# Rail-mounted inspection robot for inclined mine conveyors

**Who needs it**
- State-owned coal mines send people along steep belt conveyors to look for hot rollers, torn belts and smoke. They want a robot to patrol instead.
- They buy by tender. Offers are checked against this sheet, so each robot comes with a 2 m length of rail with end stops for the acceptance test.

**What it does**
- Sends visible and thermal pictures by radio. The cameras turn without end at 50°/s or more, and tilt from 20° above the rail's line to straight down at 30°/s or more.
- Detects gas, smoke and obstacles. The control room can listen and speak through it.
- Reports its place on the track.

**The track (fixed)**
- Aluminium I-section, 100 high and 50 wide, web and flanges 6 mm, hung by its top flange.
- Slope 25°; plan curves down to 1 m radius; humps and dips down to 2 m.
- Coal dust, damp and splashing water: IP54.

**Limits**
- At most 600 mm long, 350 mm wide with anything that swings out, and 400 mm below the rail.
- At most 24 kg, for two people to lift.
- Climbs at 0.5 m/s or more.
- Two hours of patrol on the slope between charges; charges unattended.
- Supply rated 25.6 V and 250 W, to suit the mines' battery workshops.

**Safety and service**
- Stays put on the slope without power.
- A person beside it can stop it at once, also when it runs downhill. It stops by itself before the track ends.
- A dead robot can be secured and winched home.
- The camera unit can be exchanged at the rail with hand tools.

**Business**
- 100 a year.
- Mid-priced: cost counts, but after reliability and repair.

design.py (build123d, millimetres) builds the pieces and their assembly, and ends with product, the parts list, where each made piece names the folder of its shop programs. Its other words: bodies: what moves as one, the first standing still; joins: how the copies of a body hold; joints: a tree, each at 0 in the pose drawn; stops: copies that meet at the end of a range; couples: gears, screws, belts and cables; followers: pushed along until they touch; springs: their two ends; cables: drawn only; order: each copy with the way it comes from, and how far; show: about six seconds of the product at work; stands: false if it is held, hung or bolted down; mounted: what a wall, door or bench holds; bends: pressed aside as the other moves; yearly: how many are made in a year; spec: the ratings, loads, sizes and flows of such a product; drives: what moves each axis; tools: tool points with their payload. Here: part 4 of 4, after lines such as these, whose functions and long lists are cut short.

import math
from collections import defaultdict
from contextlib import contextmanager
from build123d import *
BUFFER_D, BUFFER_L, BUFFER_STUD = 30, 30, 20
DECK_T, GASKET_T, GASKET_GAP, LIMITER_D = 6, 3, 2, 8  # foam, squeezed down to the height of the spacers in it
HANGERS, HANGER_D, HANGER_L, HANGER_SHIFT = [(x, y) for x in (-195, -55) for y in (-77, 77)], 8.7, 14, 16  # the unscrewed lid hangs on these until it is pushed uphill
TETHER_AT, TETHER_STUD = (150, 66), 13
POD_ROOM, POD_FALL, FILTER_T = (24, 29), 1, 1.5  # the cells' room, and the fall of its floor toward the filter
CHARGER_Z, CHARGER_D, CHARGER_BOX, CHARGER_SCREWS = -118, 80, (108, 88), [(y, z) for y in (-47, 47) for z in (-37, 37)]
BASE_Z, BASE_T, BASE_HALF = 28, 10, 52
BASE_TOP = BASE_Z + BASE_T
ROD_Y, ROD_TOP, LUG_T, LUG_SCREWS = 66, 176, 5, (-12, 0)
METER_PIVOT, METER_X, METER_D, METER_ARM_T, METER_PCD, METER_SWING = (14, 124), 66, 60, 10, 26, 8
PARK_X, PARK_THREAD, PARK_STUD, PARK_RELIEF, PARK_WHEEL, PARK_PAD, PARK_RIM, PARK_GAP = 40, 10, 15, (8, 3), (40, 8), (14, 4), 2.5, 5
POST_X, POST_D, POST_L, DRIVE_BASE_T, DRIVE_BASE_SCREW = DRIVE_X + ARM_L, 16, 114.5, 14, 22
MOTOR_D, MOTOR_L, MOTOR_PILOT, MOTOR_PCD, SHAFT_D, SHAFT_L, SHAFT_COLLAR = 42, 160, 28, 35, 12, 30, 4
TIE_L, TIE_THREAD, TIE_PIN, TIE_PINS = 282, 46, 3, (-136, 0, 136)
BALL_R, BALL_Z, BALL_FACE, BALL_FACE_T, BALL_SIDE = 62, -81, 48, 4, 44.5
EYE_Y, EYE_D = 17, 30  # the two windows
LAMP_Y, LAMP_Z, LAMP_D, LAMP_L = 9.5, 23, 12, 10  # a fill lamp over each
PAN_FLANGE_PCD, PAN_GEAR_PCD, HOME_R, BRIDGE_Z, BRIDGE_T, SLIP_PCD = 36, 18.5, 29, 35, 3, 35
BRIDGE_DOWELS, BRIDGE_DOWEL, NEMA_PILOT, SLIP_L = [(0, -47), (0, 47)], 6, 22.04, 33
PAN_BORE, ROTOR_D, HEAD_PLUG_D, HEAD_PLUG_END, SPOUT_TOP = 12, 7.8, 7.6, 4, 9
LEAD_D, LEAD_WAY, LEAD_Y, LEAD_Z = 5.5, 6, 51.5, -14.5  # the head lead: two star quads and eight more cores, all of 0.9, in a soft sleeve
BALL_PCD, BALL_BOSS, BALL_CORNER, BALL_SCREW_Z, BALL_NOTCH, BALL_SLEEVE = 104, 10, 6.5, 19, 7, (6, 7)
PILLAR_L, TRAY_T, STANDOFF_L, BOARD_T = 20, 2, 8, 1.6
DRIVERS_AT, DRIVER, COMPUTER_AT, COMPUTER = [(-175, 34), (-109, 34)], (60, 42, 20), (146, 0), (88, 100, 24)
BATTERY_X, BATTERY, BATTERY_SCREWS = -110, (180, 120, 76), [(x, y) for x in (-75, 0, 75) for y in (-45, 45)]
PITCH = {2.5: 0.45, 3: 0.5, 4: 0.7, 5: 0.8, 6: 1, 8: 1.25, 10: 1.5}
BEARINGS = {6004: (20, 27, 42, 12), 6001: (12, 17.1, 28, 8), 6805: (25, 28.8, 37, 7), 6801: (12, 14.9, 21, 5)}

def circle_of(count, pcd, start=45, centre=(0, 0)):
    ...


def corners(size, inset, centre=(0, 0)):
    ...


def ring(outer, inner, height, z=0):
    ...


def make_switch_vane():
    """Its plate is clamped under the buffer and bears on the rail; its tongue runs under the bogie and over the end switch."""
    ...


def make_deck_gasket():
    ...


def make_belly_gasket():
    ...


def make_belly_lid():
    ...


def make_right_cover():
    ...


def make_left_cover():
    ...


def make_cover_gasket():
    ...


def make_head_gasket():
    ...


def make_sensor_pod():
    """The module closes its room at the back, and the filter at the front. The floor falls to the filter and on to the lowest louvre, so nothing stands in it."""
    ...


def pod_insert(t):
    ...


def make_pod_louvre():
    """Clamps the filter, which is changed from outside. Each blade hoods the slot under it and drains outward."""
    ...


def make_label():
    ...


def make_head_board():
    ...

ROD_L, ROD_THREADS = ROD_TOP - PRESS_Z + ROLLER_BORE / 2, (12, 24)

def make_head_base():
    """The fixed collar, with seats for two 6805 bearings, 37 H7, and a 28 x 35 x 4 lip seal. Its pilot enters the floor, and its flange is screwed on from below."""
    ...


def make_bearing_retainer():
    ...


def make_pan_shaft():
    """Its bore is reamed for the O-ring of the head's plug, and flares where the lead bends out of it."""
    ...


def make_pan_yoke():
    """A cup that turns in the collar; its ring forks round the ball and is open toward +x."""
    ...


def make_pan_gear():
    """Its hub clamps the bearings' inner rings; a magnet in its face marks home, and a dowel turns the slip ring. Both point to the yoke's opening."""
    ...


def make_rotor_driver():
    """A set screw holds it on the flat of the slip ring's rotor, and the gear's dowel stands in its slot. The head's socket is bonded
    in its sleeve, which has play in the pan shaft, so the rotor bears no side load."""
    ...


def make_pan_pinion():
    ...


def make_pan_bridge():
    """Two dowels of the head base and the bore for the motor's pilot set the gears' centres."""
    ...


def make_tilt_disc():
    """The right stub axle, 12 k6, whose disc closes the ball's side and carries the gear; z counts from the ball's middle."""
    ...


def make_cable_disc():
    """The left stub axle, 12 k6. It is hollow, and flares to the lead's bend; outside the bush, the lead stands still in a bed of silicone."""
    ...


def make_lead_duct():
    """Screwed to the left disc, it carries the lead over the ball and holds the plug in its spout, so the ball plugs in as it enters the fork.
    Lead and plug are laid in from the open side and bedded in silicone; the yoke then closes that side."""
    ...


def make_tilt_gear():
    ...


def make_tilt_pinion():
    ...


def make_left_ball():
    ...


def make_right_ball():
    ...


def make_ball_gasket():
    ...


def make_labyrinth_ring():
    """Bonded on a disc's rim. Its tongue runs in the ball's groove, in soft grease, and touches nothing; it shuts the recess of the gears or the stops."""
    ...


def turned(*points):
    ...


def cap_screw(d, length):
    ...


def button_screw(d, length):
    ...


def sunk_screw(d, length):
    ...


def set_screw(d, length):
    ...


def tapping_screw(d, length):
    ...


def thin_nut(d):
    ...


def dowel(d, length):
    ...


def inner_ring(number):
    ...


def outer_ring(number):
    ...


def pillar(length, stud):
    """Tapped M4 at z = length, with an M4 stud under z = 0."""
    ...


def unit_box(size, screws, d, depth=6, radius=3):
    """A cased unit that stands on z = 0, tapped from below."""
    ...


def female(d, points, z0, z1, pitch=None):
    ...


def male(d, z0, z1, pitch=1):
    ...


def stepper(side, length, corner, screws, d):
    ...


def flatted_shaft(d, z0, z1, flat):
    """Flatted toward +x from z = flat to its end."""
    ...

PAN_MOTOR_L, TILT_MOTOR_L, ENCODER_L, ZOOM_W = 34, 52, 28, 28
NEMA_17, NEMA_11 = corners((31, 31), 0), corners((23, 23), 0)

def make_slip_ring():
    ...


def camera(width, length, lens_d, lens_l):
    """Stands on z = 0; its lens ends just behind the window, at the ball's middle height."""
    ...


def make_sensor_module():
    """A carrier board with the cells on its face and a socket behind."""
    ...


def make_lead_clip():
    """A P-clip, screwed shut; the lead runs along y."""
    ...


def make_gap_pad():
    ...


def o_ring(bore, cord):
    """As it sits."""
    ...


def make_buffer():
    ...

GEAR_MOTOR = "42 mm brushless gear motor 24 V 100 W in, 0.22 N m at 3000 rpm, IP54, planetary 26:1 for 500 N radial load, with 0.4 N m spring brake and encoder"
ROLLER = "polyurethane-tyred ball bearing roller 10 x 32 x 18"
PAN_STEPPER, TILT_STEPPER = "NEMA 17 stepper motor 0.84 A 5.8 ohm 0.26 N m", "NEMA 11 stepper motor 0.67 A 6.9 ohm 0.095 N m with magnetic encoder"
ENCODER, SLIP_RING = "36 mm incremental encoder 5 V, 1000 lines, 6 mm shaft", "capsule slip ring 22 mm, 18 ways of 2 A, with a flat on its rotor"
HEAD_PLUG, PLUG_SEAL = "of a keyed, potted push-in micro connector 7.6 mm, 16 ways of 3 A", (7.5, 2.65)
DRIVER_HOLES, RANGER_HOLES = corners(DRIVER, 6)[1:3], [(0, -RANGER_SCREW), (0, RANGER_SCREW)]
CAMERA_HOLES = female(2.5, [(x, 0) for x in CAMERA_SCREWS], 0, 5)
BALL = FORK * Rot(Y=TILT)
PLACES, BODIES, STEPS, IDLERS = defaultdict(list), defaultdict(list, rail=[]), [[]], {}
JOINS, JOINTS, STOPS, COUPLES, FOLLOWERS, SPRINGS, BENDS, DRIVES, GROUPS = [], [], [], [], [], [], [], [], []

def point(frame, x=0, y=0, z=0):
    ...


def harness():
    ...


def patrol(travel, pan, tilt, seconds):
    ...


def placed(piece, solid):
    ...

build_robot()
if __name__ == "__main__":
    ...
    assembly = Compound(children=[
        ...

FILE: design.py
        *placed("Zoom camera", camera(ZOOM_W, 45, 25, 12)),  # Zoom camera
        *placed("Gap pad", make_gap_pad()),  # Gap pad
        *placed("Thermal camera", camera(26, 37, 22, 14)),  # Thermal camera
        *placed("Button screw M2.5x6", button_screw(2.5, 6)),  # Button screw M2.5x6
        *placed("Head board", make_head_board()),  # Head board
        *placed("Right ball", make_right_ball()),  # Right ball
        *placed("Bearing 6801 inner", inner_ring(6801)),  # Bearing 6801 inner
        *placed("Bearing 6801 outer", outer_ring(6801)),  # Bearing 6801 outer
        *placed("Camera window", turned((0, 0), (EYE_D / 2, 0), (EYE_D / 2, 2), (0, 2))),  # Camera window
        *placed("Tilt motor", stepper(28, TILT_MOTOR_L, 2, NEMA_11, 2.5)),  # Tilt motor
        *placed("Tilt motor shaft", flatted_shaft(5, -12, 13, 3)),  # Tilt motor shaft
        *placed("Button screw M2.5x10", button_screw(2.5, 10)),  # Button screw M2.5x10
        *placed("Tilt pinion", make_tilt_pinion()),  # Tilt pinion
        *placed("Left ball", make_left_ball()),  # Left ball
        *placed("Thermal window", turned((0, 0), (EYE_D / 2, 0), (EYE_D / 2, 2), (0, 2))),  # Thermal window
        *placed("Button screw M3x10", button_screw(3, 10)),  # Button screw M3x10
        *placed("Tilt disc", make_tilt_disc()),  # Tilt disc
        *placed("Tilt gear", make_tilt_gear()),  # Tilt gear
        *placed("Cable disc", make_cable_disc()),  # Cable disc
        *placed("Lead duct", make_lead_duct()),  # Lead duct
        *placed("Lead clip", make_lead_clip()),  # Lead clip
        *placed("Cap screw M3x5", cap_screw(3, 5)),  # Cap screw M3x5
        *placed("Cable bush", ring(8.2, LEAD_D, 5)),  # Cable bush
        *placed("Ball gasket", make_ball_gasket()),  # Ball gasket
        *placed("Dowel sleeve", ring(BALL_SLEEVE[0], 3.2, BALL_SLEEVE[1])),  # Dowel sleeve
        *placed("Labyrinth ring", make_labyrinth_ring()),  # Labyrinth ring
        *placed("Fill lamp", turned((0, -LAMP_L), (LAMP_D / 2, -LAMP_L, 0.5), (LAMP_D / 2, 0), (7, 0), (7, 1, 0.4), (0, 1))),  # Fill lamp
        *placed("Pan yoke", make_pan_yoke()),  # Pan yoke
        *placed("Pan shaft", make_pan_shaft()),  # Pan shaft
        *placed("Sunk screw M4x8", sunk_screw(4, 8)),  # Sunk screw M4x8
        *placed("Button screw M4x20", button_screw(4, 20)),  # Button screw M4x20
        *placed("Head base", make_head_base()),  # Head base
        *placed("Head gasket", make_head_gasket()),  # Head gasket
        *placed("Dowel 6x50", dowel(BRIDGE_DOWEL, 50)),  # Dowel 6x50
        *placed("Pan seal", ring(35.2, 27.6, 4)),  # Pan seal
        *placed("Bearing 6805 inner", inner_ring(6805)),  # Bearing 6805 inner
        *placed("Bearing 6805 outer", outer_ring(6805)),  # Bearing 6805 outer
        *placed("Bearing retainer", make_bearing_retainer()),  # Bearing retainer
        *placed("Pan gear", make_pan_gear()),  # Pan gear
        *placed("Home magnet", turned((0, 0), (3, 0, 0.15), (3, 3, 0.15), (0, 3))),  # Home magnet
        *placed("Pan bridge", make_pan_bridge()),  # Pan bridge
        *placed("Pan motor", stepper(42, PAN_MOTOR_L, 4, NEMA_17, 3)),  # Pan motor
        *placed("Pan motor shaft", flatted_shaft(5, -12, 19.5, 4)),  # Pan motor shaft
        *placed("Pan pinion", make_pan_pinion()),  # Pan pinion
        *placed("Slip ring", make_slip_ring()),  # Slip ring
        *placed("Slip ring rotor", flatted_shaft(ROTOR_D, -20, 9.5, 1)),  # Slip ring rotor
        *placed("Rotor driver", make_rotor_driver()),  # Rotor driver
        *placed("Set screw M3x8", set_screw(3, 8)),  # Set screw M3x8
        *placed("Head socket", turned((2.5, 0), (HEAD_PLUG_D / 2, 0), (HEAD_PLUG_D / 2, 14, 0.5), (0, 14), (0, 6), (2.5, 6))),  # Head socket
        *placed("Head plug", turned((0, 0), (HEAD_PLUG_D / 2, 0), (HEAD_PLUG_D / 2, 10, 0.5), (2.5, 10), (2.5, 15.5, 0.6), (0, 15.5))),  # Head plug
        *placed("Plug seal", o_ring(*PLUG_SEAL)),  # Plug seal
        *placed("Home sensor", turned((0, 0), (4, 0, 0.4), (4, 24), (0, 24))),  # Home sensor
        *placed("Thin nut M8x1", thin_nut(8)),  # Thin nut M8x1
        *placed("Pillar M4x35", pillar(BRIDGE_Z, 6)),  # Pillar M4x35
        *placed("Deck gasket", make_deck_gasket()),  # Deck gasket
        *placed("Gasket spacer", ring(LIMITER_D, 4.3, GASKET_GAP)),  # Gasket spacer
        *placed("Belly lid", make_belly_lid()),  # Belly lid
        *placed("Standoff M6x14", ring(HANGER_D, 6, HANGER_L)),  # Standoff M6x14
        *placed("Battery", unit_box(BATTERY, BATTERY_SCREWS, 5, 10, 6)),  # Battery
        *placed("Button screw M5x10", button_screw(5, 10)),  # Button screw M5x10
        *placed("Belly gasket", make_belly_gasket()),  # Belly gasket
        *placed("Button screw M4x12", button_screw(4, 12)),  # Button screw M4x12
        *placed("Sensor pod", make_sensor_pod()),  # Sensor pod
        *placed("Gas module", make_sensor_module()),  # Gas module
        *placed("Tapping screw 2.9x9.5", tapping_screw(2.9, 9.5)),  # Tapping screw 2.9x9.5
        *placed("Pod filter", pod_insert(FILTER_T)),  # Pod filter
        *placed("Pod louvre", make_pod_louvre()),  # Pod louvre
        *placed("Tapping screw 2.9x13", tapping_screw(2.9, 13)),  # Tapping screw 2.9x13
        *placed("Right cover", make_right_cover()),  # Right cover
        *placed("Label", make_label()),  # Label
        *placed("Cover gasket", make_cover_gasket()),  # Cover gasket
        *placed("Air module", make_sensor_module()),  # Air module
        *placed("Left cover", make_left_cover()),  # Left cover
        *placed("Button screw M6x12", button_screw(6, 12)),  # Button screw M6x12
        *placed("Switch vane", make_switch_vane()),  # Switch vane
        *placed("Buffer", make_buffer()),  # Buffer
    ])


def made(material, finish, *names, **more):
    return {name: {"folder": name.lower().replace(" ", "_"), "material": material, "finish": finish, **more} for name in names}


def bought(what, finish, grams, **more):
    return {"bought": what, "finish": finish, "grams": grams, **more}


STANDARDS = {"Cap screw": "ISO4762", "Button screw": "ISO7380", "Sunk screw": "ISO10642", "Set screw": "ISO4026", "Tapping screw": "TAPPING", "Thin nut": "ISO4035",
             "Nut": "ISO4032", "Locknut": "ISO7040", "Washer": "ISO7089", "Clinch nut": "CLINCH", "Standoff": "STANDOFF", "Dowel": "ISO2338"}
ANODISED_BLACK, ANODISED_GREY = "#17171a anodised aluminium", "#6d6f73 anodised aluminium"
BLUE, BLACK, BRIGHT, STAINLESS, PLASTIC = "#0a3fa8 paint", "#17171a paint", "aluminium", "stainless steel", "black plastic"
ALU, SHEET_ALU = "aluminium 6061-T6", "aluminium 5052-H32"

PIECES = {
    **made("aluminium 6063-T6", "#9a9aa2 anodised aluminium", "Rail"),
    **made("structural steel S355", "zinc steel", "Rail bracket", "Switch vane"),
    **made("mild steel S235", BLACK, "Spring lug", "Finger lug"),
    **made(SHEET_ALU, BLUE, "Top frame", "Belly frame", "Right panel", "Left panel", "Front cap", "Rear cap"),
    **made(SHEET_ALU, "#d2cfd3 paint", "Head floor", "Belly lid"),
    **made("stainless steel 304", STAINLESS, "Speaker bezel", "Bearing retainer", "Wheel spacer", "Spindle spacer"),
    **made("stainless steel 304", BLACK, "Speaker grille"),
    **made(ALU, BLUE, "Deck", "Right cover", "Left cover"),
    **made(ALU, ANODISED_BLACK, "Speaker housing", "Pivot housing", "Drive base", "Motor plate", "Lower plate", "Spring block", "Drive hub", "Head base", "Measuring wheel",
           "Collar upstand", "Left ball", "Right ball", "Labyrinth ring"),
    **made(ALU, ANODISED_GREY, "Cheek", "Wheel hub"),
    **made(ALU, ANODISED_BLACK, "Bogie base", threads=female(PARK_THREAD, [(PARK_X, 0)], BASE_T, 0)),
    **made(ALU, BRIGHT, "Arm barrel", "Rod guide", "Spring cup", "Pan yoke", "Rotor driver"),
    **made("aluminium 7075-T6", ANODISED_GREY, "Pan gear", "Tilt gear"),
    **made("aluminium 7075-T6", ANODISED_BLACK, "Tilt disc", "Cable disc", "Drive flange"),
    **made(SHEET_ALU, BRIGHT, "Rear tray", "Front tray", "Pan bridge", "Camera shelf"),
    **made(SHEET_ALU, "#85878c anodised aluminium", "Front plate"),
    **made("stainless steel 303", STAINLESS, "Pivot shaft", "Wheel axle", "Guide post", "End washer", "Pan shaft", "Wheel spindle"),
    **made("stainless steel 303", STAINLESS, "Parking screw", threads=male(PARK_THREAD, BASE_TOP - PARK_STUD, BASE_TOP - PARK_RELIEF[1], PITCH[PARK_THREAD])),
    **made("stainless steel 304", STAINLESS, "Pressure axle", threads=[{"male": False, "d": 6, "pitch": 1, "from": [5, 0, s * ROD_Y], "to": [-5, 0, s * ROD_Y]} for s in (-1, 1)]),
    **made("stainless steel 304", STAINLESS, "Pull rod", threads=male(6, 0, ROD_THREADS[0]) + male(6, ROD_L - ROD_THREADS[1], ROD_L)),
    **made("stainless steel 304", STAINLESS, "Tie rod", threads=male(8, 0, TIE_THREAD, 1.25) + male(8, TIE_L - TIE_THREAD, TIE_L, 1.25)),
    **made("brass C360", "brass", "Pan pinion", "Tilt pinion"),
    **made("stainless steel 304", STAINLESS, "Clamp spring", "Pressure spring", "Measuring spring"),
    **made("acetal (POM)", PLASTIC, "Roller sleeve", "Measuring arm"),
    **made("PA12", PLASTIC, "Sensor pod", "Pod louvre", "Lead duct"),
    **made("TPU", "#2e1c18 plastic", "Wheel tyre", "Drive tyre"),
    **made("rubber EPDM", "black rubber", "Speaker gasket", "Head gasket", "Ball gasket", "Motor collar"),
    **made("foam", "black rubber", "Deck gasket", "Belly gasket", "Cover gasket", "Charger gasket"),  # closed-cell EPDM
    **made("rubber NBR", "black rubber", "Parking pad"),  # 90 Shore A
    **made("PET", "#c5d3ee plastic", "Label"),
    **made("acrylic", "#101c30 plastic", "Ranger window"),
    **made("FR4", "green plastic", "Power board", "Control board", "Head board"),
    **{name: {"bought": f"{STANDARDS[kind]} {size}"} for name in PLACES for kind, _, size in [name.rpartition(" ")] if kind in STANDARDS},
    **{f"Bearing {number} {part}": {"bought": f"BEARING {number}"} for number in BEARINGS for part in ("inner", "outer")},
    "Spring pin": bought("slotted spring pin ISO 8752, 3 x 14", "steel", 0.5),
    "Gasket spacer": bought("spacer 4.3 x 8 x 2", STAINLESS, 0.6),
    "Home magnet": {"bought": "MAGNET 6x3"},
    "Plug seal": {"bought": "ORING {}x{}".format(*PLUG_SEAL)},
    "Tether eye": bought("eye bolt DIN 580, M8", STAINLESS, 50, threads=male(8, 0, -TETHER_STUD, 1.25)),
    "Pod filter": bought("sintered stainless filter plate 1.5 mm, pores of 50 micron, cut to size", STAINLESS, 9),
    "Lead clip": bought("nylon P-clip 5.5 mm, for M4", PLASTIC, 0.4, material="PA6"),
    "Ethernet plug": bought("RJ45 plug with boot", "#2a56b0 plastic", 4),
    "Measuring tyre": bought("round drive ring, bore 47 when free, cord 5", "black rubber", 4, material="rubber NBR"),
    "Circlip": bought("circlip DIN 471, 25 x 1.2", STAINLESS, 2),
    "Flange plug": bought("rubber plug for a 17 mm hole", "black rubber", 1.7, material="rubber EPDM"),
    "Upstand band": bought("stainless cable tie 4.6 x 250", STAINLESS, 2.5, flexible=True),
    "Motor band": bought("stainless cable tie 4.6 x 200", STAINLESS, 2, flexible=True),
    "Dowel sleeve": bought("dowel sleeve 6 x 3.2 x 7", STAINLESS, 1.1),
    "Gap pad": bought("self-adhesive thermal gap pad 18 x 24 x 0.75, 3 W/m K", "#8a8f98 plastic", 0.9, material="silicone"),
    "Fill lamp": bought("sealed white LED lamp 12 mm, 12 V 1 W, in an aluminium case", BRIGHT, 3),
    "Head socket": bought(f"socket {HEAD_PLUG}", PLASTIC, 1.2),
    "Head plug": bought(f"plug {HEAD_PLUG}", PLASTIC, 1.2),
    "Gear motor": bought(GEAR_MOTOR, STAINLESS, 830, threads=female(4, circle_of(4, MOTOR_PCD), 0, -10)),
    "Motor output": bought(GEAR_MOTOR, "steel", 55, threads=female(5, [(0, 0)], SHAFT_L, SHAFT_L - 12)),
    "Heavy washer": bought("washer DIN 7349, 6.4 x 17 x 3", "zinc steel", 4.6),
    **{f"Sealing washer {d}": bought(f"flat sealing washer {d} x 1", "black rubber", 0.2, material="rubber EPDM") for d in (12, 16, 22)},
    "Key": bought("parallel key DIN 6885 B 4 x 4 x 20", "steel", 2.5),
    "Arm post": bought("hardened, ground and hard-chromed shaft 16 f7, tapped M8 and M5", "chrome", 170, material="hardened shaft steel", threads=female(8, [(0, 0)], 0, 18) + female(5, [(0, 0)], POST_L, POST_L - 14)),
    "Arm bush": bought("sintered bronze flanged bush 16 x 20 x 16", "bronze", 15, material="sintered bronze"),
    "Roller ring": bought(ROLLER, "steel", 14),
    "Guide roller": bought(ROLLER, "#46502e plastic", 30),
    "Pressure roller": bought(ROLLER, "#46502e plastic", 30),
    "Pivot locknut": bought("bearing locknut KMK 4, M20 x 1, with locking screw", "steel", 30, threads=female(20, [(0, 0)], 0, 9, 1)),
    "Pivot seal": bought("radial lip seal 25 x 35 x 4", "black rubber", 6, material="rubber NBR"),
    "Pan seal": bought("radial lip seal 28 x 35 x 4", "black rubber", 3, material="rubber NBR"),
    "Blind grommet": bought("blind grommet for a 10 mm hole", "black rubber", 1, material="rubber EPDM"),
    "Grommet": bought("grommet for a 3 mm cable in a 10 mm hole", "black rubber", 1, material="rubber EPDM"),
    "Cable bush": bought("slit rubber cable sleeve 5.5 x 8.2 x 5", "black rubber", 0.2, material="rubber EPDM"),
    "Shoulder screw": bought("shoulder screw ISO 7379, 6 x 12, M5", "steel", 6, threads=male(5, -12, -21.5, 0.8)),
    "Encoder": bought(ENCODER, PLASTIC, 70, threads=female(3, circle_of(3, METER_PCD, 0), 0, -8)),
    "Encoder shaft": bought(ENCODER, "steel", 9),
    "Pan motor": bought(PAN_STEPPER, "blackened steel", 210, threads=female(3, NEMA_17, 0, -4.5)),
    "Pan motor shaft": bought(PAN_STEPPER, "steel", 4.5),
    "Tilt motor": bought(TILT_STEPPER, "blackened steel", 150, threads=female(2.5, NEMA_11, 0, -4.5)),
    "Tilt motor shaft": bought(TILT_STEPPER, "steel", 3.8),
    "Slip ring": bought(SLIP_RING, PLASTIC, 28),
    "Slip ring rotor": bought(SLIP_RING, PLASTIC, 5, material="acetal (POM)"),
    "Home sensor": bought("Hall switch M8, 5 V", STAINLESS, 10, threads=male(8, 0, 24)),
    "Zoom camera": bought("1080p zoom camera module 12 V 3 W, with Ethernet and a lamp output", PLASTIC, 75, threads=CAMERA_HOLES),
    "Thermal camera": bought("384 x 288 radiometric thermal camera core 5 V 1.5 W, with Ethernet", "#55585c paint", 45, threads=CAMERA_HOLES),
    "Camera window": bought("coated glass window 30 x 2", "clear", 3.5, material="glass"),
    "Thermal window": bought("germanium window 30 x 2", "#5d6460 plastic", 7.5, material="glass"),
    "Pillar M4x20": bought("hexagon pillar M4 x 20, male and female", "zinc steel", 6, threads=male(4, 0, -6, 0.7) + female(4, [(0, 0)], PILLAR_L, PILLAR_L - 10)),
    "Pillar M4x35": bought("hexagon pillar M4 x 35, male and female", "zinc steel", 11, threads=male(4, 0, -6, 0.7) + female(4, [(0, 0)], BRIDGE_Z, BRIDGE_Z - 10)),
    "Servo driver": bought("brushless servo driver 24 V, 10 A peak, with safe torque off input, braking chopper and RS-485", PLASTIC, 95, threads=female(3, DRIVER_HOLES, 0, 6)),
    "Computer": bought("fanless computer 12 V 12 W with network switch, Wi-Fi radio, line input and audio amplifier", "#55585c paint", 330, threads=female(3, corners(COMPUTER, 8), 0, 6)),
    "Braking resistor": bought("aluminium-housed braking resistor 10 ohm 50 W", "brass", 30),
    "Battery": bought("LiFePO4 battery pack 25.6 V 10 Ah with protection board and thermistor", "#2a2d33 plastic", 2600, threads=female(5, BATTERY_SCREWS, 0, 10)),
    "Charging receiver": bought("potted wireless charging receiver 29.2 V 3 A", PLASTIC, 320, threads=female(4, CHARGER_SCREWS, 0, -10)),
    "Ultrasonic sensor": bought("ultrasonic distance sensor M16, 12 V, RS-485", "#0a1638 plastic", 20, threads=male(16, 0, -24)),
    "Laser ranger": bought("laser range finder 5 V", PLASTIC, 18, threads=female(3, RANGER_HOLES, 0, 6)),
    "Gas module": bought("methane, carbon monoxide and hydrogen sulphide sensor module 12 V, RS-485", "#55585c plastic", 40),
    "Air module": bought("smoke and humidity sensor module 12 V, RS-485, with a microphone and its line output", "#55585c plastic", 30),
    "Tag reader": bought("RFID tag reader 12 V, RS-485", PLASTIC, 40, threads=male(12, 0, -14)),
    "End switch": bought("inductive proximity switch M12, 8 mm range, 12 V, NPN open collector, normally closed", STAINLESS, 25, threads=male(12, 0, -22)),
    "Stop button": bought("emergency stop button 22 mm, 24 V 3 A, normally closed", "red plastic", 45, threads=male(22, 0, -14)),
    "Button ring": bought("ring nut M22 x 1", PLASTIC, 4, threads=female(22, [(0, 0)], 0, 6, 1)),
    "Main switch": bought("two-pole rotary main switch 22 mm, 30 V 20 A", PLASTIC, 40, threads=male(22, 0, -14)),
    "Speaker": bought("waterproof loudspeaker 66 mm, 4 ohm 5 W", PLASTIC, 95),
    "Aerial": bought("2.4 GHz rod aerial with M12 bulkhead elbow", "#d9d6e4 plastic", 60, threads=male(12, 0, -12)),
    "Buffer": bought("rubber buffer 30 x 30 with M8 stud", "black rubber", 40, material="rubber NR", threads=male(8, 0, -BUFFER_STUD, 1.25)),
}

# Supply rails
#   25.6 V, 15 A fuse: battery, through one pole of the main switch; the charging receiver feeds the battery behind that fuse and one of 5 A
#   25.6 V permit, 0.6 A, 2 A fuse: the switch's other pole, the two stop buttons in series, and a force-guided relay that the controller holds on
#   25.6 V drives, 7.4 A, as each servo driver is set to take 95 W at most: precharged through 10 ohm by that relay, then fed by the 16 A relay, whose coil hangs on the permit rail
#   12 V, 3.1 A at most: 5 A converter on the power board; a 3 A fuse each for the computer and the control board, and resettable fuses there for the head, the two pods and the other sensors
#   5 V, 0.3 A each: regulators on the control board and the head board
# Loads and inputs
#   each gear motor with its encoder: its servo driver, one orange cable
#   each spring brake, 6 W: the permit rail, by a yellow cable of its own; it never sees the drives rail, which the motors feed when running downhill
#   servo drivers: a red supply cable each, and a yellow one from the permit rail to safe torque off; RS-485 from the control board, and the braking resistor, shared by a link
#   either stop button, main switch or the controller's watchdog: each kills the permit rail, so the brakes close, the torque is off, the 16 A relay drops and both stepper drivers halt
#   before each start the controller reads the permit and drives rails, and stays off if a contact is welded
#   pan motor: TMC2209 on the control board; tilt motor and its encoder: TMC2209 on the head board, stepped through the slip ring; both hold at 28% of their current
#   zoom and thermal camera: head board, and an Ethernet line each through the slip ring to the computer; two fill lamps: head board, switched by the zoom camera
#   measuring wheel's encoder, home sensor, two end switches, laser ranger: an input of the control board each
#   four ultrasonic sensors, two pods, tag reader: the control board's 12 V and RS-485 sockets; that board biases the idle bus to 0.28 V, and the last servo driver ends it
#   speaker, aerial and the left pod's microphone: computer
# On each board, sockets of unlike circuits differ in series or in their number of pins
# Each cable is drawn by its shortest way, without its plugs, ties and service loop
CABLES = harness()

product = {
    "name": "Rail-hung conveyor inspection robot",
    "yearly": 100,
    "pieces": PIECES,
    "bodies": dict(BODIES),
    "joins": JOINS,
    "joints": JOINTS,
    "stops": STOPS,
    "couples": COUPLES,
    "followers": FOLLOWERS,
    "springs": SPRINGS,
    "bends": BENDS,
    "drives": DRIVES,
    "tools": [{"on": "Camera shelf-1", "at": point(BALL, BALL_FACE), "payload_kg": 0.12}],  # the two cameras
    "cables": CABLES,
    "order": GROUPS + STEPS[0],
    "show": [patrol(-330, -25, -60, 1.5), patrol(-330, -115, -20, 1.5), patrol(290, -5, 35, 2), patrol(290, 65, -10, 1.3), patrol(0, 0, 0, 1.1)],
    "stands": False,
    "mounted": ["Rail bracket-1", "Rail bracket-2"],  # they hang on chains, and the rest of the track steadies the rail
    "spec": {"grams": 28850,
             "volts": 25.6, "watts": 250, "ip": 54},
}
